Hand-over note after the visit to the camera customer

They want a very flat lens of fixed focal length for reflex cameras with a K-type bayonet, supplied with front and rear caps. Their buyers carry the camera in a coat pocket all day, in dust and fluff. Volume is 20,000 a year.

**Targets**
- At most 70 mm across and 17 mm ahead of the flange at infinity. Nothing more than 10 mm behind it, because of the mirror.
- At most 115 g with both caps.
- Focal length 35 to 45 mm, f/3.2 or faster, closing to f/16 or smaller. Sensor 23.4 x 15.6 mm.
- Focus from infinity to 0.45 m or nearer.
- Focus turned by hand with at most 0.1 N m, also while the camera's drive is engaged.
- Withstands 1 N m at either end of the focus range, and an even 50 N push on the front.
- Front cap comes off with one hand, at a pinch of 2 to 5 N.

**Given interfaces** (mm; angles anticlockwise seen from the front, index mark at 270°)
- Flange to sensor 45.46. Spigot 44.4 across.
- Three lugs 47.5 across, 3 to 4.5 behind the flange, starting at 35, 155 and 275°, with arcs of 50, 55 and 45°.
- Lock pin at 30°, radius 26.75.
- Focus drive: a turning blade at 120°, radius 26.1. It should cover the whole range in 3 to 5 turns.
- Iris: an arm at radius 17.7, up to 9 behind the flange. It opens the iris anticlockwise, from about 0 to 18°, 3° a stop.
- Seven contacts at radius 26.7, from 48 to 84° in steps of 6°, about 5 V.
- Filters M49 x 0.75.

The angles come from the customer's sketch. The mount drawing must confirm them before we cut tools.

**Our side**
We are a precision turning and lens assembly shop. We have one gear hob, module 0.3, and lenses are set by hand at the bench.

The designer's answer:

**1. Focal length: 40 mm, because of the mirror**

Even at the 10 mm limit behind the flange, the last glass stands 45.46 − 10 = 35.5 mm from the sensor. That is more than the focal length of a 35 mm lens, which would need a negative front group to reach that far, and that makes it longer. A 45 mm lens needs about 5.7 mm of focusing stroke to reach 0.45 m, where 40 mm needs 4.4 mm. I take 40 mm, with five elements in four groups on both sides of the iris. The last vertex lies 7.4 mm behind the flange. All the glass is 16.4 mm across, and spacers and retainers hold it, never a press fit.

**2. Getting 5 mm of stroke from a 4.4 mm sleeve**

The whole optical block moves, iris included. A sleeve with a multi-start thread (the helicoid) turns in the barrel, and two keys stop the carrier from turning. The lead is 28 mm, so 65° gives 28 × 65/360 = 5.06 mm.

- *A cam sleeve with pins* needs 5.1 mm of rise, a 2 mm pin and 1 mm of wall at each end: 9.1 mm. Starting above the key feet, at 3.3 mm, it ends at 12.4 mm. It pushes the front ring's floor up by 3.1 mm and the lens to 18.4 mm, over the limit.
- *An ordinary single-start thread* of 0.75 mm pitch needs almost seven turns.

The carrier's thread is 10.6 mm long, so the 4.4 mm sleeve stays engaged at both ends of travel. The keys are brass, 4 mm wide and 0.5 mm thick. They stand in grooves inside the thread.

The helicoid is hard-anodised aluminium. In brass it would weigh 12 g more (2.06 cm³ × 5.8 g/cm³) and leave no margin under the 115 g.

**3. Holding the sleeve along the axis**

The barrel has a 1.3 mm web. The helicoid's collar lies behind it and the focus ring in front. A wave washer, 3 N at 1.1 mm height, keeps the collar on the web. A 0.2 mm thrust ring, picked by thickness, leaves 0.02 mm under the focus ring's rim.

Washer and collar rub with about 3 N × 0.15 × 2 × 24 mm = 0.02 N m, which also holds the setting.

One M1.6 screw head in a notch of the focus ring ends the travel. At 1 N m it takes 1000/27.5 = 36 N, about 0.5 mm above the web. That bends the screw's 1.17 mm core with 36 × 0.5/0.158 = 115 MPa, and stainless 304 yields at about 205 MPa.

**4. The camera's blade: two gear stages and a slipping clutch**

A 12-tooth pinion straight onto the 162-tooth ring gear gives 13.5:1, so the blade covers 65° in 2.4 turns, which is too few. A 20-tooth wheel, with a second 12-tooth pinion on its shaft, makes it 22.5:1 and 4.1 turns. All gears suit the module 0.3 hob.

If the camera held a rigid train, a hand at 1 N m would put 1000/24.3 = 41 N on teeth 1.2 mm wide. That is about 41/(1.2 × 0.3 × 0.35) = 330 MPa, more than free-cutting stainless stands. So the wheel is clamped between a hub and a disc spring, and slips at 4 N mm. The pinion's teeth then see 4/1.8 = 2.2 N.

A clutch that slips at 11 N mm would add 11 × 13.5 = 149 N mm at the focus ring and miss the hand-torque target. So the disc spring is only 0.1 mm thick and presses with 11 N: 11 × 0.12 × (1.2 + 1.95) mm is about 4 N mm. With the 3 N wave washer, the hand meets 4 × 13.5 + 3 × 0.15 × 2 × 24 = 76 N mm, plus grease, which must measure under 24 N mm. A clutch that disengages would save the hand the 54 N mm. It needs about 1 mm more height to slide the wheel clear, and a linkage to sense the hand. I keep the simpler clutch. The camera has only 54 − 22 = 32 N mm to move the greased thread, so autofocus may slip in the cold and must be tested there.

**5. An iris that travels while its lever stays put**

The camera's arm moves a stainless lever in the mount. The lever's long finger slides in a fork on the iris ring as the block moves 5.06 mm, so focusing doesn't change the opening.

Nine blades of 0.08 mm spring steel pivot on the ring and are guided by pins on a fixed base. The opening goes from 12.9 to 1.6 mm in 18°: (12.9/1.6)² = 65, or six stops. A light spring closes the iris and takes all play to one side. Base rim and lever seat are moulded 0.15 mm off centre, so ring and lever still run true.

**6. The flange alone seats on the camera**

The mount is plated brass with sunk screws. The contact block stands 0.2 mm back from the flange face, and its seven sprung contacts stand 0.25 mm proud. The data board lies in a pocket in the barrel.

**7. Filter thread and caps**

The front ring carries M49 x 0.75. The name ring uses the inner part and leaves 2.3 mm, about three turns, for filters and the front cap's jaws. The jaws reach 0.7 mm past the thread's crests and draw in 2 mm. Three domes in the polypropylene rear cap click in behind the bayonet lugs.

**Making, at 20,000 a year**
- Barrel, sleeve, carrier, cell, cone, rings and spacers: turned 6061, milled where needed, anodised. Bore and thrust face in one chucking. The hob also cuts the grip.
- Gears and clutch hub: turned; the gears are then hobbed. The teeth are the largest diameter, so the hob runs out freely.
- Mount: turned, milled, tumbled, nickel and chrome plated.
- Blades, lever, keys, thrust ring: stamped from sheet, the thrust ring in several thicknesses.
- Iris base and ring, baffle, contact block, caps: moulded.
- Contacts: cold headed and gilded. Small springs: coiled.
- Data board: etched and loaded in panels, with its parts on one side.
- Bought: glass, screws, washers, wave washer, disc spring, programmed controller.

**Assembly**
1. Load the rear glass into the carrier. Add iris base, ring and blades.
2. Fill the front cell, screw it down over the iris, hook on the iris spring and check the iris.
3. Bond the trim ring to the barrel. Fit thrust ring, stop screw, helicoid, wave washer and focus ring.
4. Screw in the carrier at the start nearest its height, then fit the keys.
5. Press the clutch hub onto its shaft until the wheel slips at 4 N mm. Fit board, contacts, clutch and coupler.
6. Fit lever and baffle to the mount, and the mount to the barrel.
7. Set infinity from the front. The focus ring's slots give 30° in all, more than the 25.7° between thread starts.
8. Fit front ring, name ring and caps.

**Check against the brief**

| Target | Verdict |
|---|---|
| 70 mm across | Met: 63 mm |
| 17 mm ahead of flange | Met: 15.3 mm |
| 10 mm behind flange | Met: 9 mm, at the lever's tab and guard |
| 115 g with caps | Met: about 102 g, plus some 2 g for dense glass |
| 35 to 45 mm, f/3.2 | To be tested, also in the sensor's corners; estimate 40 mm, f/2.9 |
| f/16 or smaller | To be tested with the glass; six stops give about f/22 |
| Infinity on the sensor | To be tested; set on each lens |
| 0.45 m | Met if f is 40 mm: 5.06 mm gives about 0.40 m |
| Blade, 3 to 5 turns | Met: 4.1, as long as the clutch doesn't slip; to be tested in the cold |
| Hand torque 0.1 N m | To be tested with the grease, which must measure under 0.024 N m. Without it, drive withdrawn: 0.02 N m; drive engaged: 0.076 N m |
| 1 N m at the stops | Met: about 115 MPa of bending in the stop screw, against 205 MPa yield |
| 50 N push | Met: the worst place is the focus ring's 0.7 mm floor over the stop notch, where the rim beside the screw is cut away. 16.7 N × 5.7 mm to the skirt is 95 N mm. Spread at 45° over 11.4 mm of floor, that is about 100 MPa, against 276 MPa yield |
| Cap pinch 2 to 5 N | 2.6 to 4.2 N from the springs; guide friction to be tested |
| M49 x 0.75 | Met |
| K-type interfaces | Built to the sketch; angles to be confirmed on the mount drawing |

**Weak spots I accept, all but the dust**
- The steep thread can be driven backwards, so a firm push on the front runs the focus to infinity. The 3 N wave washer resists this half as much as a 6 N one would.
- Overlapping rings and grease hold back fluff, but nothing seals against fine dust or water. The buyers' pockets are dusty, so this stays open: before release the focus ring needs a seal at its bore and one at its skirt, with their drag counted in the grease's 24 N mm, and then a dust test.
- Moulding scatter may cost about 0.2 stop until the iris moulds are corrected.
- The lens doesn't report focus distance to the camera.
- Barrel distortion is estimated at 3.5% in the corners, still to be tested.

design.py (build123d, millimetres) builds the pieces and their assembly, and ends with product, the parts list, where each made piece names the folder of its shop programs. Part 1 of 2:

FILE: design.py
"""Lens pieces are drawn about the optical axis, z = 0 at the mount's flange face, focused at infinity.
Sections are lists of (radius, z). Angles run about z; the index stands at 270."""
import math

from build123d import *


ALU = "aluminium 6061-T6"
FIT, CLOSE_FIT, GLASS_FIT = 0.05, 0.02, 0.015  # radial play of turned pieces; of the helicoid, keys and pilot; of the glass
MOULD_FIT = 0.15  # radial play of what turns in a moulding
TAP, TAP_PITCH, TAP_CLEAR = 1.6, 0.35, 1.7  # the small screws, M1.6
SCREWS, SCREW_HEAD, WASHER = {"Screw": 3, "Baffle screw": 3.5, "Ring screw": 4}, (2.5, 0.8), (3.5, 0.3)  # their lengths, head and washer
FINE_PITCH = 0.5  # threads of the lens cells

# Focusing: a right-hand helicoid with 15 degree flanks, greased; its sizes hold over the hard coat and leave 0.03 of end play
LEAD, STARTS, FLANK = 28, 14, 15
HELIX_ROOT, HELIX_CREST = 19.4, 20
HELIX_SLOPE = (HELIX_CREST - HELIX_ROOT) * math.tan(math.radians(FLANK))
THROW, FOCUSED = 65, 16

# Autofocus gears: coupler, clutch wheel, reduction gear, ring gear
MODULE, SHIFT, BACKLASH = 0.3, 0.3, 0.04
RING_TEETH, PINION_TEETH, WHEEL_TEETH = 162, 12, 20
GEAR_R = MODULE * (RING_TEETH + PINION_TEETH) / 2
COUPLER_AT = 120
GEAR_AT = COUPLER_AT + 2 * math.degrees(math.asin(MODULE * (PINION_TEETH + WHEEL_TEETH) / 4 / GEAR_R))
COUPLER_Z, WHEEL_Z, PINION_Z, RING_GEAR_Z = (1.6, 3), (2, 3), (3.2, 4.5), (3.3, 4.5)
JOURNAL_D, JOURNAL_END, BEARING_FLOOR, COUPLER_D, GEAR_POCKET_W = 2, 0.7, 0.5, 3, 6.8
COUPLER_SLOT_W, COUPLER_SLOT_H = 1, 1.1

WHEEL_BORE, HUB_FLANGE_R, HUB_TOP, HUB_PRESS = 3, 2.4, 2.8, 0.03
SEAT_TOP = 2.95  # the hub is pressed on until the wheel slips at 4 N mm, and stays short of this step
DISC_D, DISC_T, DISC_FREE = (2.36, 4.75), 0.1, 0.28  # drawn at its free height, into the pinion that it presses on

# K bayonet: register 45.46, spigot 44.4, 47.5 over three lugs; the lens locks clockwise, seen from the front
FLANGE_R, FLANGE_T, SPIGOT_R, LUG_R, MOUNT_BORE, MOUNT_STEP = 29.5, 1.5, 22.2, 23.75, 21, (24, 1)
LUG_Z, LUGS = (-4.5, -3), ((35, 50), (155, 55), (275, 45))  # leading end and arc: unequal, so that the lens enters one way only
EARS, EAR_R, EAR_ARC = (40, 160, 280), 17.6, 25  # they keep the lever in and take the baffle's screws
LOCK_AT, LOCK_R, LOCK_W, LOCK_H = 30, (26, 27.5), 2.2, 1  # slot for the camera's lock pin
DOT_R, DOT_D, DOT_DEEP = 28.3, 1.5, 0.3  # the mounting index
MOUNT_SCREWS, MOUNT_SCREW_R, MOUNT_TAP, MOUNT_PITCH, MOUNT_CLEAR, SINK_D, SINK = (15, 108, 165, 225, 300), 26.8, 2, 0.4, 2.2, 4.5, 0.1
MOUNT = [(MOUNT_BORE, MOUNT_STEP[1]), MOUNT_STEP, (MOUNT_STEP[0], FLANGE_T), (FLANGE_R, FLANGE_T), (FLANGE_R, 0), (SPIGOT_R, 0), (SPIGOT_R, LUG_Z[1]),
         (LUG_R, LUG_Z[1]), (LUG_R, LUG_Z[0] + 0.3), (LUG_R - 0.3, LUG_Z[0]), (EAR_R, LUG_Z[0]), (EAR_R, LUG_Z[1]), (MOUNT_BORE, LUG_Z[1])]

# Barrel
BARREL_R, BAND_R, STEP_R, UPPER_R, UPPER_BORE = 31.5, 30.85, 30.3, 29.8, 28.9
BAND_Z, TRIM_TOP, STEP_TOP, SILL_Z, BARREL_TOP = (0.4, 5.8), 6.6, 7.6, 7.9, 11.4
GRIP_TEETH, KNURL_TEETH, SERRATION = 208, 193, 0.6  # counts that suit a hob of module 0.3
SMOOTH_ARC, RAMP_R = 74, 3
INDEX_AT, INDEX_W, INDEX_DEEP, WINDOW_ARC, WINDOW_BEVEL = 270, 1, 0.3, 60, 0.25
WEB_Z, WEB_BORE, GEAR_ROOM_R = (4.7, 6), 23.35, 24.8
STOP_AT, STOP_R, HOLLOWS, HOLLOW_FLOOR = 208, 27.5, ((146, 156), (234, 291), (309, 342)), 5.2  # stop screw; pockets that save weight
BARREL = [(FLANGE_R + FIT, BAND_Z[0]), (30.4, BAND_Z[0]), (BARREL_R, 1.1), (BARREL_R, 5.3), (30.8, BAND_Z[1]), (STEP_R, BAND_Z[1]), (STEP_R, STEP_TOP),
          (UPPER_R, 8.1), (UPPER_R, BARREL_TOP - 0.3), (UPPER_R - 0.3, BARREL_TOP), (UPPER_BORE, BARREL_TOP), (UPPER_BORE, WEB_Z[1]),
          (WEB_BORE, WEB_Z[1]), (WEB_BORE, WEB_Z[0]), (GEAR_ROOM_R, WEB_Z[0]), (GEAR_ROOM_R, FLANGE_T), (FLANGE_R + FIT, FLANGE_T)]
TRIM_RING = [(STEP_R + FIT, BAND_Z[1]), (BAND_R, BAND_Z[1]), (BAND_R, TRIM_TOP - 0.15), (BAND_R - 0.15, TRIM_TOP), (STEP_R + FIT, TRIM_TOP)]

# Focus ring and helicoid
KNURL_R, KNURL_Z = 29.25, (11.55, 13.9)
SKIRT_R, FOCUS_BORE, FOCUS_TOP = 28.6, 25.7, 14.6
FLOOR_Z, RIM_R, HOLLOW_R, HOLLOW_TOP = (7.1, 7.8), 26, 27.7, 13.3
THRUST_R, THRUST_T, END_PLAY = (RIM_R, 28.8), 0.2, 0.02  # the thrust ring is picked by thickness to leave this play under the rim
RIM_Z = WEB_Z[1] + THRUST_T + END_PLAY
SLEEVE_R, SLEEVE_TOP, COLLAR_R, ENTRY = 20.6, 7.7, 23.8, 0.5
DRIVE_SCREWS, DRIVE_SCREW_R, SET_ARC = (0, 120, 240), 22, 15  # the slots set infinity, and span more than one start of the thread
FOCUS_RING = [(RIM_R, RIM_Z), (SKIRT_R, RIM_Z), (SKIRT_R, KNURL_Z[0]), (KNURL_R, KNURL_Z[0]), (KNURL_R, 13.5), (SKIRT_R, KNURL_Z[1]), (26.8, 14.3), (26.5, FOCUS_TOP),
              (FOCUS_BORE, FOCUS_TOP), (FOCUS_BORE, HOLLOW_TOP), (HOLLOW_R, HOLLOW_TOP), (HOLLOW_R, FLOOR_Z[1]),
              (SLEEVE_R + FIT, FLOOR_Z[1]), (SLEEVE_R + FIT, FLOOR_Z[0]), (RIM_R, FLOOR_Z[0])]
RING_GEAR_R = MODULE * (RING_TEETH / 2 + 1 - SHIFT)
HELIX_BORE = HELIX_ROOT + FIT  # clear of the carrier's roots, also when both are coated
SLEEVE = [(COLLAR_R, RING_GEAR_Z[1]), (COLLAR_R, WEB_Z[0]), (WEB_BORE - FIT, WEB_Z[0]), (WEB_BORE - FIT, FLOOR_Z[0]), (SLEEVE_R, FLOOR_Z[0]), (SLEEVE_R, SLEEVE_TOP)]
HELICOID = [(HELIX_BORE, RING_GEAR_Z[0] + ENTRY), (HELIX_BORE + ENTRY, RING_GEAR_Z[0]), (RING_GEAR_R, RING_GEAR_Z[0]), (RING_GEAR_R, RING_GEAR_Z[1]),
            *SLEEVE, (HELIX_BORE + ENTRY, SLEEVE_TOP), (HELIX_BORE, SLEEVE_TOP - ENTRY)]
WAVE_R, WAVE_T, WAVE_PRESS = (23.5, 25.7), 0.3, 0.2  # the washer is drawn into the ring that it presses on

# Glass, front to rear: radius and vertex of each face, index and Abbe number; f = 40, focus at z = -45.46
GLASS_R, CLEAR_R = 8.2, 7.5
GLASS = {"Front element": ((18.8, 8.6), (70.5, 6.4), (1.804, 46.6)),
         "Second element": ((-48.5, 4.5), (19.1, 3.7), (1.593, 35.3)),
         "Doublet flint": ((-25.5, -2.9), (-50.5, -3.7), (1.847, 23.8)),
         "Doublet crown": ((-50.5, -3.7), (-20.7, -5.4), (1.804, 46.6)),
         "Rear element": ((56.7, -5.6), (-73.3, -7.4), (1.773, 49.6))}


def height(face, r=CLEAR_R):
    """z of a lens face at radius r; it bears on its seat at CLEAR_R."""
    radius, vertex = face
    return vertex - radius + math.copysign(math.sqrt(radius**2 - r**2), radius)


def band(r0, r1, z0, z1):
    return [(r0, z0), (r1, z0), (r1, z1), (r0, z1)]


def ribs(start, end, count):
    """Steps from start to end, which break up stray light."""
    dr, dz = (end[0] - start[0]) / count, (end[1] - start[1]) / count
    return [(start[0] + (i + k) * dr, start[1] + (i + 1) * dz) for i in range(count) for k in (0, 1)]


SEAT = {name: (height(front), height(rear)) for name, (front, rear, _) in GLASS.items()}
CELL_BORE, SPACER_R = GLASS_R + GLASS_FIT, GLASS_R - GLASS_FIT
FRONT_SPACER = band(CLEAR_R, SPACER_R, SEAT["Second element"][0], SEAT["Front element"][1])
REAR_SPACER = band(CLEAR_R, SPACER_R, SEAT["Rear element"][0], SEAT["Doublet crown"][1])

# Carrier, front cell and rear retainer; threads are (diameter, from z, to z)
CARRIER_END, CARRIER_FLOOR, CHAMBER_R, CHAMBER_TOP, MOUTH_R, HELIX_Z = -6.8, (-1.9, -0.9), 17.8, 3.8, 16.4, (-1.9, 8.7)
CONE_THREAD, REAR_THREAD = (27, 7.7, 9.8), (20, -6, -3.8)
TAKE_UP = 0.3  # thread to spare, so that cone and retainer seat on the glass
CONE_R, REAR_R = CONE_THREAD[0] / 2, REAR_THREAD[0] / 2
FINE_DEEP, COVER_R, COVER_Z, WAIST_R = 0.27, 15.1, (1.15, 2.1), 9.5
CARRIER = [(CELL_BORE, CARRIER_END), (REAR_R - 0.4, CARRIER_END), (REAR_R - 0.4, REAR_THREAD[1] + TAKE_UP), (REAR_R, REAR_THREAD[1] + TAKE_UP),
           (REAR_R, HELIX_Z[0]), (HELIX_CREST - ENTRY, HELIX_Z[0]), (HELIX_CREST, HELIX_Z[0] + ENTRY), (HELIX_CREST, HELIX_Z[1] - ENTRY), (HELIX_CREST - ENTRY, HELIX_Z[1]),
           (MOUTH_R + 0.2, HELIX_Z[1]), (MOUTH_R, HELIX_Z[1] - 0.3), (MOUTH_R, CHAMBER_TOP), (CHAMBER_R, CHAMBER_TOP), (CHAMBER_R, CARRIER_FLOOR[1]),
           (CLEAR_R, CARRIER_FLOOR[1]), (CLEAR_R, SEAT["Doublet flint"][0]), (CELL_BORE, SEAT["Doublet flint"][0])]
CELL_R, CELL_Z, PILOT_R, PILOT_Z, CELL_FLANGE_TOP = 14.2, 5.9, MOUTH_R - CLOSE_FIT, 7.4, 9.3
CELL_SCREWS, RING_SCREWS, CELL_SCREW_R, CELL_TAP_DEEP = (30, 150, 270), (90, 210, 330), 17.9, 3.4  # cell and front ring have three screws each
CELL_FLANGE_R = CELL_SCREW_R + 1.5 * TAP
FRONT_CELL = [(CLEAR_R, COVER_Z[0]), (COVER_R, COVER_Z[0]), (COVER_R, COVER_Z[1]), (WAIST_R, COVER_Z[1]), (WAIST_R, CELL_Z), (CELL_R, CELL_Z), (CELL_R, PILOT_Z),
              (PILOT_R, PILOT_Z), (PILOT_R, HELIX_Z[1]), (CELL_FLANGE_R, HELIX_Z[1]), (CELL_FLANGE_R, CELL_FLANGE_TOP), (CELL_R, CELL_FLANGE_TOP),
              (CELL_R, CONE_THREAD[2]), (CONE_R, CONE_THREAD[2]), (CONE_R, CONE_THREAD[1]), (CONE_R - FINE_DEEP, CONE_THREAD[1]), (CONE_R - FINE_DEEP, 6.7),
              (CELL_BORE, 6.7), (CELL_BORE, SEAT["Second element"][1]), (CLEAR_R, SEAT["Second element"][1])]
SPANNER_D, SPANNER_DEEP, SPANNER_R, SPANNER_Z = 1, 1, 9.1, 11  # pin holes in the retainer's face and the cone's side
RETAINER_LIP = SEAT["Rear element"][1]
RETAINER = [(CLEAR_R, RETAINER_LIP), (CLEAR_R, -7.3), (8, -7.8), (10.5, -7.8), (10.9, -7.4), (10.9, REAR_THREAD[2]), (REAR_R, REAR_THREAD[2]), (REAR_R, REAR_THREAD[1]),
            (REAR_R - FINE_DEEP, REAR_THREAD[1]), (REAR_R - FINE_DEEP, RETAINER_LIP)]

# Front: M49 x 0.75 filter thread
FILTER_THREAD, FILTER_PITCH, FILTER_DEEP = (49, 10.8, 15.3), 0.75, 0.4
FILTER_R, FRONT_R, FRONT_TOP, FRONT_FLOOR, FRONT_SKIRT_Z, HEAD_CLEAR = FILTER_THREAD[0] / 2, 25.5, FILTER_THREAD[2], (CELL_FLANGE_TOP, 9.9), 8.9, 2.8
FRONT_RING = [(CELL_R + FIT, FRONT_FLOOR[0]), (FRONT_R - 0.8, FRONT_FLOOR[0]), (FRONT_R - 0.8, FRONT_SKIRT_Z), (FRONT_R, FRONT_SKIRT_Z),
              (FRONT_R, FRONT_TOP - 0.4), (FRONT_R - 0.4, FRONT_TOP), (FILTER_R, FRONT_TOP), (FILTER_R, FILTER_THREAD[1]), (FILTER_R - FILTER_DEEP, FILTER_THREAD[1]),
              (FILTER_R - FILTER_DEEP, FRONT_FLOOR[1]), (CELL_R + FIT, FRONT_FLOOR[1])]
NAME_START, NAME_TOP = 10.95, 13  # the ring is run in with a rubber cone, and seats before it reaches the end of its thread
NAME_RING = [(23.2, FRONT_FLOOR[1]), (24, FRONT_FLOOR[1]), (24, NAME_START), (FILTER_R, NAME_START), (FILTER_R, NAME_TOP), (23.9, NAME_TOP), (18.3, 12.6),
             *ribs((18.3, 12.5), (CONE_R + 0.1, 11.9), 6), (CONE_R + 0.1, 11.4), (23.2, 11.4)]
CONE_TOP, CONE_FOOT = 12.4, SEAT["Front element"][0]
CONE = [(CLEAR_R, CONE_FOOT), (12.9, CONE_FOOT), (12.9, CONE_THREAD[1] + TAKE_UP), (CONE_R, CONE_THREAD[1] + TAKE_UP), (CONE_R, CONE_TOP - 0.3),
        (CONE_R - 0.3, CONE_TOP), (12.2, CONE_TOP), *ribs((12.2, CONE_TOP), (CLEAR_R, CONE_FOOT + 0.4), 12)]

# Guide keys
KEYS, KEY_W, KEY_T, KEY_X, KEY_Z, KEY_GROOVE_X = (0, 180), 4, 0.5, 18.7, (2.5, 8.4), 18.6
KEY_FOOT_X, KEY_FOOT_W, KEY_FOOT_R, KEY_SCREW = (20.4, 28.7), 8.4, 1.5, (26.8, 2.2)
KEY_POCKET_X, KEY_POCKET_W, KEY_POCKET_R = 29, 9, 1.6

# Iris: the sprung ring carries the blades' pivots, and their slots run on pins of the base
# Each 3 degrees of the ring is one stop, from f/22 as drawn to f/2.8, the bore of the base
# The blades lie in flat layers; in use they flex, and each overlaps the next
BLADES, BLADE_T, BLADE_STEP, OPEN_R, SHUT_R = 9, 0.08, 0.1, 6.5, 0.8
PIVOT_R, PIVOT_D, PIN_R, PIN_D, PIN_AT, PIN_PLAY, SLOT_SPARE = 13.8, 1.2, 11.6, 1.2, 10, 0.04, 0.3
PIN_TOP, PIN_GROOVE_W, PIN_GROOVE_TOP = 1.4, 1.5, 1.5  # the pins end in grooves of the front cell, so that no blade slips off
IRIS_TURN, IRIS_TOP, IRIS_RING_R = 18, 0.1, (12.9, 16.3)
BASE_R = (6.45, IRIS_RING_R[0] - MOULD_FIT)
RING_BEARS_AT = 60  # the spring draws the ring against this side of the base; all the play lies opposite, so the ring runs true
BLADE_SWING = 2 * math.degrees(math.asin((OPEN_R - SHUT_R) / 2 / PIVOT_R))
PEG_D, PEG_PLAY, GATE_FLAT = 1.5, 0.04, 12.1  # the flat keeps the gate's stub off the ring
FORK_AT, FORK_R, FORK_W, FORK_ARC, FORK_END, FORK_PLAY, FORK_ROOM, FLARE = 180, 15.3, 2, 11, -3.4, 0.1, 0.2, 0.5  # its shut stop is the end of the carrier's slot
POSTS, POST_W, POST_LIP, POST_HOLE_D, POST_SLOT_W = ((11.6, 288), (14.6, 330)), 1, 1, 2.6, 3  # radius and angle: on the base, on the ring
IRIS_SPRING_D, IRIS_WIRE, IRIS_SPRING_Z, IRIS_SPRING_FREE = 1.5, 0.15, -2.9, 7.6
HOOK_D, POST_CHAMFER = IRIS_SPRING_D - 2 * IRIS_WIRE, 0.3  # the posts are eight-sided, and lie inside the hooks

# Aperture lever, drawn with the iris shut, and baffle; the camera opens it anticlockwise, seen from the front
LEVER_T, LEVER_SEAT_R, LEVER_FLAT, LEVER_Z, LEVER_RELIEF, LEVER_PLAY, OVERRUN = 0.8, 18.4, 12, -5.4, 1, 0.1, 0.5
LEVER_R = (16.1, LEVER_SEAT_R - MOULD_FIT)
LEVER_BEARS_AT = 100  # tab and finger press the lever against this side of its seat; all the play lies opposite, so the lever runs true
LEVER_TURN = IRIS_TURN + 0.3  # wide open, the blades go behind the base's bore in spite of their play
FINGER_X, FINGER_W, FINGER_TOP, FINGER_POINT = 16.1, 2, 6, 0.9
TAB_X, TAB_W, TAB_END = 18.1, 3, -9
BAFFLE_Z, BAFFLE_SCREW_R = -6.6, 19.9
BAFFLE = band(11.3, 22, BAFFLE_Z, LUG_Z[0])

# Seven sprung contacts and the data board, which lies on the floor of a pocket in the barrel; an eighth spring grounds it to the mount
BOARD_R, BOARD_W, BOARD_ARC, BOARD_Z, BOARD_SCREWS, BOARD_POCKET_W = 27.1, 4.5, (25, 98), (3.4, 4.2), (41, 98), 4.8
CONTACTS, GROUND_AT, CONTACT_R, CONTACT_D, COLLAR_D, COLLAR_Z = range(48, 85, 6), 90, 26.7, 1.2, 1.8, (1.1, FLANGE_T)
CONTACT_PROUD, CONTACT_TRAVEL = 0.25, 0.4
CONTACT_SPRING_D, CONTACT_WIRE, CONTACT_SPRING_FREE = 1.7, 0.15, 3.2
BLOCK_W, BOSS_W, BLOCK_PLAY, BLOCK_EAR_Z = 3.6, 3.4, 0.1, 2.6
BLOCK_BACK = 0.2  # its face and shoulder stand back from the flange's faces, so that the flange alone seats on the camera

# Rear cap, drawn on the lens
STAND, CAP_SEAT = 14, (27.7, -0.4)
REAR_CAP = [(0, -STAND), (24.9, -STAND), (25.2, 0.3 - STAND), (25.3, -3.3), (26, -2.9), (26.2, -1.9), (28.3, -1.3), (28.5, 0),
            (CAP_SEAT[0] + 0.1, 0), CAP_SEAT, (24.15, CAP_SEAT[1]), (24, 1.3 - STAND), (0, 1.3 - STAND)]
CAP_STOP, CAP_STOP_ARC = [(23.1, 1.3 - STAND), (23.3, LUG_Z[1] + 0.7), (24.5, LUG_Z[1] + 1.6), (24.5, 1.3 - STAND)], 3  # ends the twist
CAP_LUG, CAP_LUG_ARC, CAP_TWIST = [(24.5, LUG_Z[1] - 0.52), (23.3, LUG_Z[1] + 0.23), (23.3, LUG_Z[1] + 0.7), (24.5, LUG_Z[1] + 1.6)], 20, 60
LEAD_IN_R, LEAD_IN_D = 18, 12  # the lugs ride up a ramp and grip the bayonet by 0.05 at the end of the twist
NUB_R, NUB_CATCH, NUB_AT, NUB_Z = 4, 0.3, 57.5, -3.9  # three domes ride over the bayonet's lugs and click in behind them

# Front cap for the M49 x 0.75 thread, drawn on the floor with its sliders along y
CAP_AT, CAP_TURN = (41.5, -43.6), -31
CAP_R, CAP_TOP, CAP_RIM_Z, CAP_WALL, DRAFT = 25.7, 7.3, 1.8, 1.5, 1
DIMPLE_XY, DIMPLE_D, DIMPLE_Z = (14.8, 15.4), 1.6, 6.5
SLIDER_W, SLIDER_BACK, SLIDER_CORNER, WING_W, WING_TOP, PINCH, CAP_PLAY = 24.4, 12.5, 4, 32, 4.8, 2, 0.2

SCALLOP_R, SCALLOP_W, SCALLOP_Z, SCALLOP_ARC, SCALLOP_SLOPE, CAP_EDGE = 26.5, 7.4, (4.9, 6.8), 92, 30, 0.5
GROOVE_R, GROOVE_W, GROOVE_Z, GROOVE_ARC, LABEL, CORD_HOLE_X = 19.2, 1.5, 6.6, 76, (25.5, 7.6, 0.25), -23.1

JAW = [(23, CAP_RIM_Z), (23, 0.1), (24.4, 0.1), (24.8, 0.4), (24.4, 0.4 + FILTER_PITCH / 2), (24.8, 0.4 + FILTER_PITCH), (24.3, 1.5), (24.3, CAP_RIM_Z)]
RECESS_W, RECESS_R, RECESS_Z = 19.6, 24.6, (2.8, 5.1)
BARB_W, BARB_Y, BARB_H, CAP_FLOOR_END = 5, (14.7, 16), 0.6, 17.4
GATE_X, GATE_ROOM = 6, (3, 1.6)  # the stub of the gate on a slider's back passes into a window of the shell
CAP_SPRING_D, CAP_WIRE, CAP_SPRING_Y, CAP_SPRING_Z, CAP_SPRING_FREE = 2.6, 0.35, (0.6, 13), 3.35, 15.5


def polar(r, angle):
    return r * math.cos(math.radians(angle)), r * math.sin(math.radians(angle))


def level(z):
    return Plane.XY.offset(z)


def section(points, angle=0):
    with BuildSketch(Plane.XZ.rotated((0, 0, angle))) as sketch:
        Polygon(*points, align=None)
    return sketch.sketch


def turned(points):
    with BuildPart() as piece:
        revolve(section(points), Axis.Z)
    return piece.part


def holes(places, d, z0, z1):
    with BuildPart() as bores:
        with BuildSketch(level(z0)):
            with Locations(*places):
                Circle(d / 2)
        extrude(amount=z1 - z0)
    return bores.part


def arc_slot(r, angles, width, z0, z1):
    with BuildPart() as slot:
        with BuildSketch(level(z0)):
            with BuildLine():
                path = CenterArc((0, 0), r, angles[0], angles[-1] - angles[0])
            SlotArc(path, width)
        extrude(amount=z1 - z0)
    return slot.part


def serration(r, teeth, z0, z1):
    """What straight V grooves take from a round face."""
    with BuildPart() as grooves:
        with BuildSketch(level(z0)):
            Circle(r + 1)
            Polygon(*[polar(r - SERRATION if i % 2 else r + 0.2, 180 * i / teeth) for i in range(2 * teeth)], align=None, mode=Mode.SUBTRACT)
        extrude(amount=z1 - z0)
    return grooves.part


def repeated(tooth, count):
    return Face(Wire([edge.rotate(Axis.Z, 360 * i / count) for i in range(count) for edge in tooth.edges()]))


def gear(teeth, shift, z0, z1):
    """Involute teeth of 20 degrees, one of them on +x."""
    pitch, alpha = MODULE * teeth / 2, math.radians(20)
    root, tip, base = pitch + MODULE * (shift - 1.25), pitch + MODULE * (shift + 1), pitch * math.cos(alpha)
    involute = lambda a: math.tan(a) - a
    half = lambda r: math.degrees((math.pi / 2 + 2 * shift * math.tan(alpha) - BACKLASH / MODULE) / teeth + involute(alpha) - involute(math.acos(min(base / r, 1))))
    rise, fall = ([polar(r, side * half(r)) for r in (root, (root + tip) / 2, tip)] for side in (-1, 1))
    with BuildLine() as tooth:
        ThreePointArc(*rise)
        Line(rise[2], fall[2])
        ThreePointArc(*fall[::-1])
        Line(fall[0], polar(root, 360 / teeth - half(root)))
    with BuildPart() as wheel:
        extrude(Pos(Z=z0) * repeated(tooth, teeth), z1 - z0, dir=(0, 0, 1))
    return wheel.part


def helix(play):
    """The male multi-start thread, grown by play; a crest crosses +x at z = 0."""
    z0, z1 = HELIX_Z[0] - 0.5, HELIX_Z[1] + 0.5
    root, crest = HELIX_ROOT + play, HELIX_CREST + play
    top, foot = (180 / LEAD * (LEAD / STARTS / 2 + play + way * HELIX_SLOPE) for way in (-1, 1))
    with BuildLine() as lobe:
        Line(polar(root, -foot), polar(crest, -top))
        CenterArc((0, 0), crest, -top, 2 * top)
        Line(polar(crest, top), polar(root, foot))
        CenterArc((0, 0), root, foot, 360 / STARTS - 2 * foot)
    start = Pos(Z=z0) * Rot(Z=360 * z0 / LEAD) * repeated(lobe, STARTS)
    return Solid.extrude_linear_with_rotation(start, (0, 0, z0), (0, 0, z1 - z0), 360 * (z1 - z0) / LEAD)


def bent_leg(path, t, width):
    """A leg of sheet t thick along (x, z) corners on the outside of a right-angle bend of inner radius t."""
    (x0, z0), (x1, _), (_, z2) = path
    dx, dz = math.copysign(t, x0 - x1), math.copysign(t, z2 - z0)
    with BuildPart() as leg:
        with BuildSketch(Plane.XZ):
            with BuildLine():
                FilletPolyline(*path, radius=2 * t)
                FilletPolyline((x0, z0 + dz), (x1 + dx, z0 + dz), (x1 + dx, z2), radius=t)
                Line((x0, z0), (x0, z0 + dz))
                Line((x1, z2), (x1 + dx, z2))
            make_face()
        extrude(amount=width / 2, both=True)
    return leg.part


PIVOTS = [360 * i / BLADES for i in range(BLADES)]
PIN_PLACES = [polar(PIN_R, a + PIN_AT + IRIS_TURN) for a in PIVOTS]
MOUNT_HOLES = [polar(MOUNT_SCREW_R, a) for a in MOUNT_SCREWS]
KEY_HOLES = [(KEY_SCREW[0] * sx, KEY_SCREW[1] * sy) for sx in (1, -1) for sy in (1, -1)]
DRIVE_HOLES = [polar(DRIVE_SCREW_R, a) for a in DRIVE_SCREWS]
CELL_HOLES, RING_HOLES = ([polar(CELL_SCREW_R, a) for a in angles] for angles in (CELL_SCREWS, RING_SCREWS))
BAFFLE_HOLES = [polar(BAFFLE_SCREW_R, a) for a in EARS]
BOARD_HOLES = [polar(CONTACT_R, a) for a in BOARD_SCREWS]
SPRING_HOLES = [polar(CONTACT_R, a) for a in (*CONTACTS, GROUND_AT)]
CONTACT_HOLES, PEG_HOLES = SPRING_HOLES[:-1], PIN_PLACES[::3]
GEAR_XY, COUPLER_XY, STOP_XY, DOT_XY = polar(GEAR_R, GEAR_AT), polar(GEAR_R, COUPLER_AT), polar(STOP_R, STOP_AT), polar(DOT_R, INDEX_AT)
INDEX_XY = polar(STEP_R + INDEX_W / 2 - INDEX_DEEP, INDEX_AT)
WINDOW_EDGES = [[polar(UPPER_BORE - 3, a), polar(UPPER_R - WINDOW_BEVEL, a), polar(UPPER_R + 1, a + side * math.degrees((1 + WINDOW_BEVEL) / UPPER_R))]
                for side in (-1, 1) for a in [INDEX_AT + side * WINDOW_ARC / 2]]
SMOOTH_ARCS = [(a - SMOOTH_ARC / 2, a + SMOOTH_ARC / 2) for a in (INDEX_AT, INDEX_AT - 180)]
LUG_GAPS = [(start + arc + 5, start + 120 - 5) for start, arc in LUGS]
EAR_GAPS, EAR_GAP_W = [(a + EAR_ARC / 2, a + 120 - EAR_ARC / 2) for a in EARS], 4.2
FORK_ENDS = (FORK_AT - FORK_ARC / 2, FORK_AT + FORK_ARC / 2)
FORK_SLOT = (FORK_R, (FORK_ENDS[0] + math.degrees(FORK_ROOM / FORK_R), FORK_ENDS[1] + IRIS_TURN + 2), FORK_W + 2 * FORK_ROOM)
POST_SLOT = (POSTS[1][0], (POSTS[1][1] - 1, POSTS[1][1] + IRIS_TURN + 6), POST_SLOT_W)
# Each post faces away from the other, and a hook of the spring goes round it
POST_XY = [Vector(*polar(*post)) for post in POSTS]
BASE_POST, RING_POST = (Location(Plane(a, a - b, (0, 0, 1))) for a, b in (POST_XY, POST_XY[::-1]))
POST_HOLE, IRIS_SPRING_L = tuple((BASE_POST * Pos(POST_LIP / 2, 0)).position)[:2], (POST_XY[1] - POST_XY[0]).length + HOOK_D
STOP_HALF = math.degrees(math.asin(SCREW_HEAD[0] / 2 / STOP_R))
STOP_NOTCH = (STOP_AT - STOP_HALF, STOP_AT + THROW + STOP_HALF)


def make_barrel():
    with BuildPart() as barrel:
        revolve(section(BARREL), Axis.Z)
        add(serration(BARREL_R, GRIP_TEETH, *BAND_Z), mode=Mode.SUBTRACT)
        for arc in SMOOTH_ARCS:
            add(arc_slot(BAND_R + RAMP_R, arc, 2 * RAMP_R, *BAND_Z), mode=Mode.SUBTRACT)
        with BuildSketch(level(SILL_Z)):  # scale window
            Polygon(*WINDOW_EDGES[0], polar(2 * UPPER_R, INDEX_AT), *WINDOW_EDGES[1][::-1], align=None)
        extrude(amount=BARREL_TOP, mode=Mode.SUBTRACT)
        add(holes([INDEX_XY], INDEX_W, TRIM_TOP, SILL_Z), mode=Mode.SUBTRACT)
        add(arc_slot(BOARD_R, BOARD_ARC, BOARD_POCKET_W, FLANGE_T, BOARD_Z[1]), mode=Mode.SUBTRACT)
        for arc in HOLLOWS:
            add(arc_slot(BOARD_R, arc, BOARD_POCKET_W, FLANGE_T, HOLLOW_FLOOR), mode=Mode.SUBTRACT)
        add(arc_slot(GEAR_R, (COUPLER_AT, GEAR_AT), GEAR_POCKET_W, FLANGE_T, WEB_Z[0]), mode=Mode.SUBTRACT)
        with BuildSketch(level(FLANGE_T)):  # pockets of both keys
            RectangleRounded(2 * KEY_POCKET_X, KEY_POCKET_W, KEY_POCKET_R)
        extrude(amount=KEY_Z[0] + KEY_T - FLANGE_T, mode=Mode.SUBTRACT)
        add(holes(MOUNT_HOLES, MOUNT_TAP, 0, WEB_Z[1]), mode=Mode.SUBTRACT)
        add(holes([*KEY_HOLES, *BOARD_HOLES, STOP_XY], TAP, 0, WEB_Z[1]), mode=Mode.SUBTRACT)
        add(holes([GEAR_XY, COUPLER_XY], JOURNAL_D, 0, WEB_Z[1]), mode=Mode.SUBTRACT)
    return barrel.part


def make_trim_ring():
    return turned(TRIM_RING)


def make_thrust_ring():
    with BuildPart() as ring:
        revolve(section(band(*THRUST_R, 0, THRUST_T)), Axis.Z)
        add(holes([STOP_XY], TAP_CLEAR, 0, THRUST_T), mode=Mode.SUBTRACT)
    return ring.part


def make_focus_ring():
    with BuildPart() as ring:
        revolve(section(FOCUS_RING), Axis.Z)
        add(serration(KNURL_R, KNURL_TEETH, *KNURL_Z), mode=Mode.SUBTRACT)
        revolve(section(band(RIM_R - 1, KNURL_R, RIM_Z, FLOOR_Z[0]), STOP_NOTCH[0]), Axis.Z, STOP_NOTCH[1] - STOP_NOTCH[0], mode=Mode.SUBTRACT)
        for angle in DRIVE_SCREWS:
            add(arc_slot(DRIVE_SCREW_R, (angle - SET_ARC, angle + SET_ARC), TAP_CLEAR, *FLOOR_Z), mode=Mode.SUBTRACT)
    return ring.part


def make_helicoid():
    with BuildPart() as helicoid:
        add(gear(RING_TEETH, -SHIFT, *RING_GEAR_Z))
        revolve(section([(0, RING_GEAR_Z[1]), *SLEEVE, (0, SLEEVE_TOP)]), Axis.Z)
        Hole(HELIX_BORE)
        for z, way in ((RING_GEAR_Z[0], 1), (SLEEVE_TOP, -1)):  # the thread's entries
            revolve(section([(0, z), (HELIX_BORE + ENTRY, z), (HELIX_BORE - ENTRY, z + 2 * way * ENTRY), (0, z + 2 * way * ENTRY)]), Axis.Z, mode=Mode.SUBTRACT)
        add(helix(CLOSE_FIT), mode=Mode.SUBTRACT)
        add(holes(DRIVE_HOLES, TAP, 0, FLOOR_Z[0]), mode=Mode.SUBTRACT)
    return helicoid.part


def make_carrier():
    with BuildPart() as carrier:
        revolve(section([(r + 1, z + math.copysign(1, sum(HELIX_Z) / 2 - z)) if r == HELIX_CREST else (r, z) for r, z in CARRIER]), Axis.Z)
        add(turned(band(KEY_GROOVE_X, HELIX_CREST + 2, *HELIX_Z)) - helix(0), mode=Mode.SUBTRACT)
        with Locations(*[Rot(Z=a) * Pos(KEY_GROOVE_X, 0, HELIX_Z[0]) for a in KEYS]):
            Box(3, KEY_W + 2 * CLOSE_FIT, 12, align=(Align.MIN, Align.CENTER, Align.MIN), mode=Mode.SUBTRACT)
        for slot in (FORK_SLOT, POST_SLOT):
            add(arc_slot(*slot, *CARRIER_FLOOR), mode=Mode.SUBTRACT)
        add(holes(PEG_HOLES, PEG_D, *CARRIER_FLOOR), mode=Mode.SUBTRACT)
        add(holes([POST_HOLE], POST_HOLE_D, *CARRIER_FLOOR), mode=Mode.SUBTRACT)
        add(holes(CELL_HOLES + RING_HOLES, TAP, HELIX_Z[1] - CELL_TAP_DEEP, HELIX_Z[1]), mode=Mode.SUBTRACT)
        add(holes(CELL_HOLES + RING_HOLES, 1.25, HELIX_Z[1] - CELL_TAP_DEEP - 0.6, HELIX_Z[1]), mode=Mode.SUBTRACT)
    return carrier.part


def make_front_cell():
    with BuildPart() as cell:
        revolve(section(FRONT_CELL), Axis.Z)
        for r in (PIVOT_R, PIN_R):
            revolve(section(band(r - PIN_GROOVE_W / 2, r + PIN_GROOVE_W / 2, COVER_Z[0], PIN_GROOVE_TOP)), Axis.Z, mode=Mode.SUBTRACT)
        add(holes(CELL_HOLES + RING_HOLES, TAP_CLEAR, HELIX_Z[1], CELL_FLANGE_TOP), mode=Mode.SUBTRACT)
    return cell.part


def make_front_spacer():
    return turned(FRONT_SPACER)


def make_rear_spacer():
    return turned(REAR_SPACER)


def make_retainer():
    with BuildPart() as retainer:
        revolve(section(RETAINER), Axis.Z)
        add(holes([(SPANNER_R, 0), (-SPANNER_R, 0)], SPANNER_D, RETAINER[2][1], RETAINER_LIP), mode=Mode.SUBTRACT)
    return retainer.part


def make_front_ring():
    with BuildPart() as ring:
        revolve(section(FRONT_RING), Axis.Z)
        add(holes(RING_HOLES, TAP_CLEAR, *FRONT_FLOOR), mode=Mode.SUBTRACT)
        add(holes(CELL_HOLES, HEAD_CLEAR, *FRONT_FLOOR), mode=Mode.SUBTRACT)
    return ring.part


def make_name_ring():
    return turned(NAME_RING)


def make_cone():
    with BuildPart() as cone:
        revolve(section(CONE), Axis.Z)
        with Locations((CONE_R, 0, SPANNER_Z), (-CONE_R, 0, SPANNER_Z)):
            Cylinder(SPANNER_D / 2, 2 * SPANNER_DEEP, rotation=(0, 90, 0), mode=Mode.SUBTRACT)
    return cone.part

def make_mount():
    with BuildPart() as mount:
        revolve(section(MOUNT), Axis.Z)
        for arc in LUG_GAPS:
            add(arc_slot(SPIGOT_R - FIT + RAMP_R, arc, 2 * RAMP_R, *LUG_Z), mode=Mode.SUBTRACT)
        for arc in EAR_GAPS:
            add(arc_slot(MOUNT_BORE + FIT - EAR_GAP_W / 2, arc, EAR_GAP_W, *LUG_Z), mode=Mode.SUBTRACT)
        with BuildSketch():
            with Locations(Rot(Z=LOCK_AT) * Pos(sum(LOCK_R) / 2, 0)):
                SlotCenterToCenter(LOCK_R[1] - LOCK_R[0], LOCK_W)
        extrude(amount=LOCK_H, mode=Mode.SUBTRACT)
        with Locations(Plane.XY.reverse()):
            with Locations(*[(x, -y) for x, y in MOUNT_HOLES]):
                CounterSinkHole(MOUNT_CLEAR / 2, SINK_D / 2 + SINK, FLANGE_T, 90)
        add(arc_slot(CONTACT_R, CONTACTS, BOSS_W, 0, FLANGE_T), mode=Mode.SUBTRACT)
        add(holes([COUPLER_XY], COUPLER_D, 0, FLANGE_T), mode=Mode.SUBTRACT)
        add(holes([GEAR_XY], JOURNAL_D, BEARING_FLOOR, FLANGE_T), mode=Mode.SUBTRACT)
        add(holes([DOT_XY], DOT_D, 0, DOT_DEEP), mode=Mode.SUBTRACT)
        add(holes(BAFFLE_HOLES, TAP, *LUG_Z), mode=Mode.SUBTRACT)
    return mount.part


PINION_R, WHEEL_R = MODULE * (PINION_TEETH / 2 + 1 + SHIFT), MODULE * (WHEEL_TEETH / 2 + 1 - SHIFT)
JOURNAL_R, HEAD_R, SHOULDER_R, GEAR_TOP, LEAD_IN = (JOURNAL_D - FIT) / 2, (COUPLER_D - FIT) / 2, 1.35, WEB_Z[0] - 0.1, 0.25
TOP_JOURNAL = [(SHOULDER_R, GEAR_TOP), (JOURNAL_R, GEAR_TOP), (JOURNAL_R, WEB_Z[1] - 0.2 - LEAD_IN), (JOURNAL_R - LEAD_IN, WEB_Z[1] - 0.2), (0, WEB_Z[1] - 0.2)]
COUPLER = [(0, 0.1), (HEAD_R - LEAD_IN, 0.1), (HEAD_R, 0.1 + LEAD_IN), (HEAD_R, COUPLER_Z[0]),
           (PINION_R, COUPLER_Z[0]), (PINION_R, COUPLER_Z[1]), (SHOULDER_R, COUPLER_Z[1]), *TOP_JOURNAL]
SEAT_R, PILOT_DISC_R = (JOURNAL_D + HUB_PRESS) / 2, DISC_D[0] / 2 - FIT
REDUCTION = [(0, JOURNAL_END), (JOURNAL_R - LEAD_IN, JOURNAL_END), (JOURNAL_R, JOURNAL_END + LEAD_IN), (JOURNAL_R, FLANGE_T), (SEAT_R, COUPLER_Z[0]), (SEAT_R, SEAT_TOP),
             (PILOT_DISC_R, SEAT_TOP), (PILOT_DISC_R, PINION_Z[0]), (PINION_R, PINION_Z[0]), (PINION_R, PINION_Z[1]), (SHOULDER_R, PINION_Z[1]), *TOP_JOURNAL]
CLUTCH_HUB = [(JOURNAL_D / 2, COUPLER_Z[0]), (HUB_FLANGE_R, COUPLER_Z[0]), (HUB_FLANGE_R, WHEEL_Z[0]),
              ((WHEEL_BORE - FIT) / 2, WHEEL_Z[0]), ((WHEEL_BORE - FIT) / 2, HUB_TOP), (JOURNAL_D / 2, HUB_TOP)]


def make_coupler():
    with BuildPart() as coupler:
        revolve(section([p for p in COUPLER if p[0] < PINION_R]), Axis.Z)
        add(gear(PINION_TEETH, SHIFT, *COUPLER_Z))
        Box(2 * COUPLER_D, COUPLER_SLOT_W, 2 * COUPLER_SLOT_H, mode=Mode.SUBTRACT)
    return coupler.part


def make_reduction_gear():
    with BuildPart() as reduction:
        revolve(section([p for p in REDUCTION if p[0] < PINION_R]), Axis.Z)
        add(gear(PINION_TEETH, SHIFT, *PINION_Z))
    return reduction.part


def make_clutch_wheel():
    with BuildPart() as wheel:
        add(gear(WHEEL_TEETH, -SHIFT, *WHEEL_Z))
        Hole(WHEEL_BORE / 2)
    return wheel.part


def make_clutch_hub():
    return turned(CLUTCH_HUB)


def make_disc_spring():
    inner, outer = DISC_D[0] / 2, DISC_D[1] / 2
    return turned([(outer, 0), (outer, DISC_T), (inner, DISC_FREE), (inner, DISC_FREE - DISC_T)])


def make_guide_key():
    with BuildPart() as key:
        add(bent_leg([(KEY_FOOT_X[0], KEY_Z[0]), (KEY_X, KEY_Z[0]), (KEY_X, KEY_Z[1])], KEY_T, KEY_W))
        with BuildSketch(level(KEY_Z[0])):
            with Locations((sum(KEY_FOOT_X) / 2, 0)):
                RectangleRounded(KEY_FOOT_X[1] - KEY_FOOT_X[0], KEY_FOOT_W, KEY_FOOT_R)
            with Locations(*KEY_HOLES[:2]):
                Circle(TAP_CLEAR / 2, mode=Mode.SUBTRACT)
        extrude(amount=KEY_T)
    return key.part


def lever_plate():
    """The lever's flat ring, notched where finger and tab are bent from it."""
    with BuildSketch() as plate:
        Circle(LEVER_R[0])
        Rectangle(2 * LEVER_FLAT, 2 * LEVER_R[1], mode=Mode.INTERSECT)
        opening = plate.sketch
    with BuildSketch() as plate:
        Circle(LEVER_R[1])
        add(opening, mode=Mode.SUBTRACT)
        for angle, x, w in ((FORK_AT, FINGER_X, FINGER_W), (0, TAB_X, TAB_W)):
            with Locations(Rot(Z=angle) * Pos(x - 3 * LEVER_T, 0)):
                Rectangle(5, w + 2 * LEVER_RELIEF, align=(Align.MIN, Align.CENTER), mode=Mode.SUBTRACT)
    return plate.sketch


def make_aperture_lever():
    with BuildPart() as lever:
        extrude(Pos(Z=LEVER_Z) * lever_plate(), LEVER_T)
        add(bent_leg([(-LEVER_FLAT - 1, LEVER_Z), (-FINGER_X, LEVER_Z), (-FINGER_X, FINGER_TOP)], LEVER_T, FINGER_W))
        add(bent_leg([(LEVER_FLAT + 1, LEVER_Z + LEVER_T), (TAB_X, LEVER_Z + LEVER_T), (TAB_X, TAB_END)], LEVER_T, TAB_W))
        tip = lever.faces().sort_by(Axis.Z)[-1]  # pointed, to find the fork
        chamfer(tip.edges().filter_by(Axis.X), FLARE, FINGER_POINT, reference=tip)
    return lever.part


def make_baffle():
    with BuildPart() as baffle:
        revolve(section(BAFFLE), Axis.Z)
        add(holes([polar(-MOULD_FIT, LEVER_BEARS_AT)], 2 * LEVER_SEAT_R, LEVER_Z - LEVER_PLAY, LUG_Z[0]), mode=Mode.SUBTRACT)
        revolve(section(band(TAB_X + 0.9, TAB_X + 2.5, TAB_END, BAFFLE_Z), -10), Axis.Z, IRIS_TURN + 20)  # guard of the lever
        with BuildSketch(level(BAFFLE_Z)):  # the slot's far end stops the lever wide open
            corners = [Vector(x, y).rotate(Axis.Z, a) for a, y in ((LEVER_TURN, TAB_W / 2), (-OVERRUN, -TAB_W / 2)) for x in (TAB_X - 2, TAB_X + 0.2)]
            with BuildLine():
                Line(*corners[:2])
                RadiusArc(corners[1], corners[3], corners[1].length)
                Line(corners[3], corners[2])
                RadiusArc(corners[0], corners[2], corners[0].length)
            make_face()
        extrude(amount=LEVER_Z - LEVER_PLAY - BAFFLE_Z, mode=Mode.SUBTRACT)
        add(holes(BAFFLE_HOLES, TAP_CLEAR, BAFFLE_Z, 0), mode=Mode.SUBTRACT)
    return baffle.part


LIP_Z = IRIS_SPRING_Z - IRIS_WIRE


def spring_post(place):
    """A post with a lip, which keeps the spring's hook on."""
    with BuildPart() as post:
        with BuildSketch(Plane(place).offset(LIP_Z - POST_LIP)) as stem:
            Rectangle(POST_W, POST_W)
            chamfer(stem.vertices(), POST_CHAMFER)
        extrude(amount=CARRIER_FLOOR[1] - LIP_Z + POST_LIP)
        with Locations(place * Pos(Z=LIP_Z)):
            Box(POST_W / 2 + POST_LIP, POST_W, POST_LIP, align=(Align.MIN, Align.CENTER, Align.MAX))
    return post.part


def post_window(place):
    """The window through which the lip and the post's back are moulded."""
    half = POST_W / 2
    side = [(half, half - POST_CHAMFER), (half - POST_CHAMFER, half), (half + POST_LIP, half)]
    with BuildPart() as window:
        with BuildSketch(Plane(place).offset(LIP_Z)):
            Polygon(*[(x, -y) for x, y in side], *side[::-1], align=None)
        extrude(amount=IRIS_TOP - LIP_Z)
    return window.part


def make_iris_base():
    with BuildPart() as base:
        with BuildSketch(level(CARRIER_FLOOR[1])):
            with Locations(polar(MOULD_FIT, RING_BEARS_AT)):
                Circle(BASE_R[1])
            Circle(BASE_R[0], mode=Mode.SUBTRACT)
        extrude(amount=IRIS_TOP - CARRIER_FLOOR[1])
        chamfer(base.faces().sort_by(Axis.Z)[-1].outer_wire().edges(), MOULD_FIT)  # leads the ring on
        split(bisect_by=Plane.YZ.offset(GATE_FLAT), keep=Keep.BOTTOM)
        add(holes(PIN_PLACES, PIN_D, IRIS_TOP, PIN_TOP))
        add(holes(PEG_HOLES, PEG_D - PEG_PLAY, CARRIER_FLOOR[0] + 0.1, CARRIER_FLOOR[1]))
        chamfer(base.edges().group_by(Axis.Z)[-1], 0.15)
        add(spring_post(BASE_POST))
        add(post_window(BASE_POST), mode=Mode.SUBTRACT)
    return base.part


def make_iris_ring():
    half = (FINGER_W + FORK_PLAY) / 2
    with BuildPart() as ring:
        revolve(section(band(*IRIS_RING_R, CARRIER_FLOOR[1], IRIS_TOP)), Axis.Z)
        add(holes([polar(PIVOT_R, a) for a in PIVOTS], PIVOT_D, IRIS_TOP, PIN_TOP))
        chamfer(ring.edges().group_by(Axis.Z)[-1], 0.15)
        add(arc_slot(FORK_R, FORK_ENDS, FORK_W, FORK_END, CARRIER_FLOOR[1]))
        with BuildSketch(Plane.YZ.offset(LEVER_T + 0.2 - FINGER_X)):  # the finger slides in this channel as the lens focuses; its mouth is flared
            with Locations((FORK_PLAY / 2, 0)):  # the spring keeps one flank on the finger
                Polygon((-half - FLARE, FORK_END), (half + FLARE, FORK_END), (half, FORK_END + 2 * FLARE), (half, IRIS_TOP),
                        (-half, IRIS_TOP), (-half, FORK_END + 2 * FLARE), align=None)
        extrude(amount=-FORK_W, mode=Mode.SUBTRACT)
        add(spring_post(RING_POST))
        add(post_window(RING_POST), mode=Mode.SUBTRACT)
    return ring.part


# The blade is drawn wide open, with its pivot on +x; the base's pin in its slot, open and shut
SLOT_OPEN = Vector(polar(PIN_R, PIN_AT))
SLOT_SHUT = (Vector(polar(PIN_R, PIN_AT + IRIS_TURN)) - (PIVOT_R, 0)).rotate(Axis.Z, BLADE_SWING) + (PIVOT_R, 0)


def make_iris_blade():
    back, run = PIN_R - 0.9, SLOT_SHUT - SLOT_OPEN
    with BuildPart() as blade:
        with BuildSketch() as outline:
            with BuildLine():
                edge = CenterArc((0, 0), OPEN_R, 15, -130)
                spine = CenterArc((0, 0), back, -15, -70)
                Line(edge @ 1, spine @ 1)
                Polyline(spine @ 0, (15, -1), (15, 1.5), (7.5, 5.5), edge @ 0)
            make_face()
            fillet(outline.vertices(), 0.5)
            with Locations((PIVOT_R, 0)):
                Circle((PIVOT_D + PIN_PLAY) / 2, mode=Mode.SUBTRACT)
            with Locations(Pos((SLOT_OPEN + SLOT_SHUT) / 2) * Rot(Z=math.degrees(math.atan2(run.Y, run.X)))):
                SlotCenterToCenter(run.length + 2 * SLOT_SPARE, PIN_D + PIN_PLAY, mode=Mode.SUBTRACT)
        extrude(amount=BLADE_T)
    return blade.part


def make_contact_block():
    with BuildPart() as block:
        add(arc_slot(CONTACT_R, BOARD_SCREWS, BLOCK_W, BLOCK_EAR_Z, BOARD_Z[0]))
        add(arc_slot(CONTACT_R, (CONTACTS[0], GROUND_AT), BLOCK_W, FLANGE_T + BLOCK_BACK, BLOCK_EAR_Z))
        add(arc_slot(CONTACT_R, CONTACTS, BOSS_W - 2 * BLOCK_PLAY, BLOCK_BACK, FLANGE_T + BLOCK_BACK))
        chamfer(block.edges().group_by(Axis.Z)[0], LEAD_IN)
        add(holes(CONTACT_HOLES, CONTACT_D + BLOCK_PLAY, 0, BOARD_Z[0]), mode=Mode.SUBTRACT)
        add(holes(SPRING_HOLES, COLLAR_D + BLOCK_PLAY, COLLAR_Z[0], BOARD_Z[0]), mode=Mode.SUBTRACT)
        add(holes(BOARD_HOLES, TAP_CLEAR, 0, BOARD_Z[0]), mode=Mode.SUBTRACT)
    return block.part


CONTACT = [(0, -CONTACT_PROUD), (CONTACT_D / 2 - 0.3, -CONTACT_PROUD), (CONTACT_D / 2, FIT), (CONTACT_D / 2, COLLAR_Z[0]), (COLLAR_D / 2, COLLAR_Z[0]),
           (COLLAR_D / 2, COLLAR_Z[1]), (CONTACT_D / 2, COLLAR_Z[1]), (CONTACT_D / 2, BOARD_Z[0] - CONTACT_TRAVEL), (0, BOARD_Z[0] - CONTACT_TRAVEL)]
BOARD_T, CONTACT_SPRING_L = round(BOARD_Z[1] - BOARD_Z[0], 1), BOARD_Z[0] - COLLAR_Z[1]


def make_contact():
    return turned(CONTACT)


def make_contact_spring():
    return turned(band(CONTACT_SPRING_D / 2 - CONTACT_WIRE, CONTACT_SPRING_D / 2, 0, CONTACT_SPRING_L))


def make_data_board():
    """Drawn with its parts up; it is turned over in the lens."""
    with BuildPart() as board:
        add(arc_slot(BOARD_R, BOARD_ARC, BOARD_W, 0, BOARD_T))
        add(holes(BOARD_HOLES, TAP_CLEAR, 0, BOARD_T), mode=Mode.SUBTRACT)
        mirror(about=Plane.XZ, mode=Mode.REPLACE)
    return board.part


def make_rear_cap():
    with BuildPart() as nubs:
        with Locations(*[(*polar(LUG_R - NUB_CATCH + NUB_R, start + NUB_AT), NUB_Z) for start, _ in LUGS]):
            Sphere(NUB_R)
        Cylinder(CAP_LUG[0][0], STAND, mode=Mode.INTERSECT)
    with BuildPart() as cap:
        revolve(section(REAR_CAP), Axis.Z)
        fillet(cap.edges().filter_by_position(Axis.Z, 1 - STAND, 2 - STAND), 0.6)
        for start, _ in LUGS:
            revolve(section(CAP_LUG, start), Axis.Z, CAP_LUG_ARC)
            revolve(section(CAP_STOP, start + 0.4 - CAP_STOP_ARC), Axis.Z, CAP_STOP_ARC)
        add(holes([polar(LEAD_IN_R, start + CAP_LUG_ARC) for start, _ in LUGS], LEAD_IN_D, LUG_Z[0], 0), mode=Mode.SUBTRACT)
        add(nubs)
    return cap.part


def cap_guide(length):
    """The room of one slider and its spring in the shell."""
    with BuildPart() as guide:
        with BuildSketch(Plane.XZ.offset(PINCH - SLIDER_BACK)):
            with Locations((0, (CAP_RIM_Z + WING_TOP) / 2 + 0.05)):
                Rectangle(WING_W + CAP_PLAY, WING_TOP - CAP_RIM_Z + CAP_PLAY)
        extrude(amount=-length, taper=-DRAFT / 2)
        with BuildSketch(Plane.XZ.offset(-CAP_SPRING_Y[0])):
            with Locations((0, CAP_SPRING_Z)):
                Circle((CAP_SPRING_D + CAP_PLAY) / 2)
        extrude(amount=CAP_SPRING_Y[0] + PINCH - SLIDER_BACK, taper=-DRAFT / 2)
        with BuildSketch(Plane.XZ.offset(PINCH - SLIDER_BACK)):  # window for the gate's stub
            with Locations((GATE_X, CAP_RIM_Z - 0.05)):
                Rectangle(*GATE_ROOM, align=(Align.CENTER, Align.MIN))
        extrude(amount=CAP_WALL, taper=DRAFT)
    return guide.part
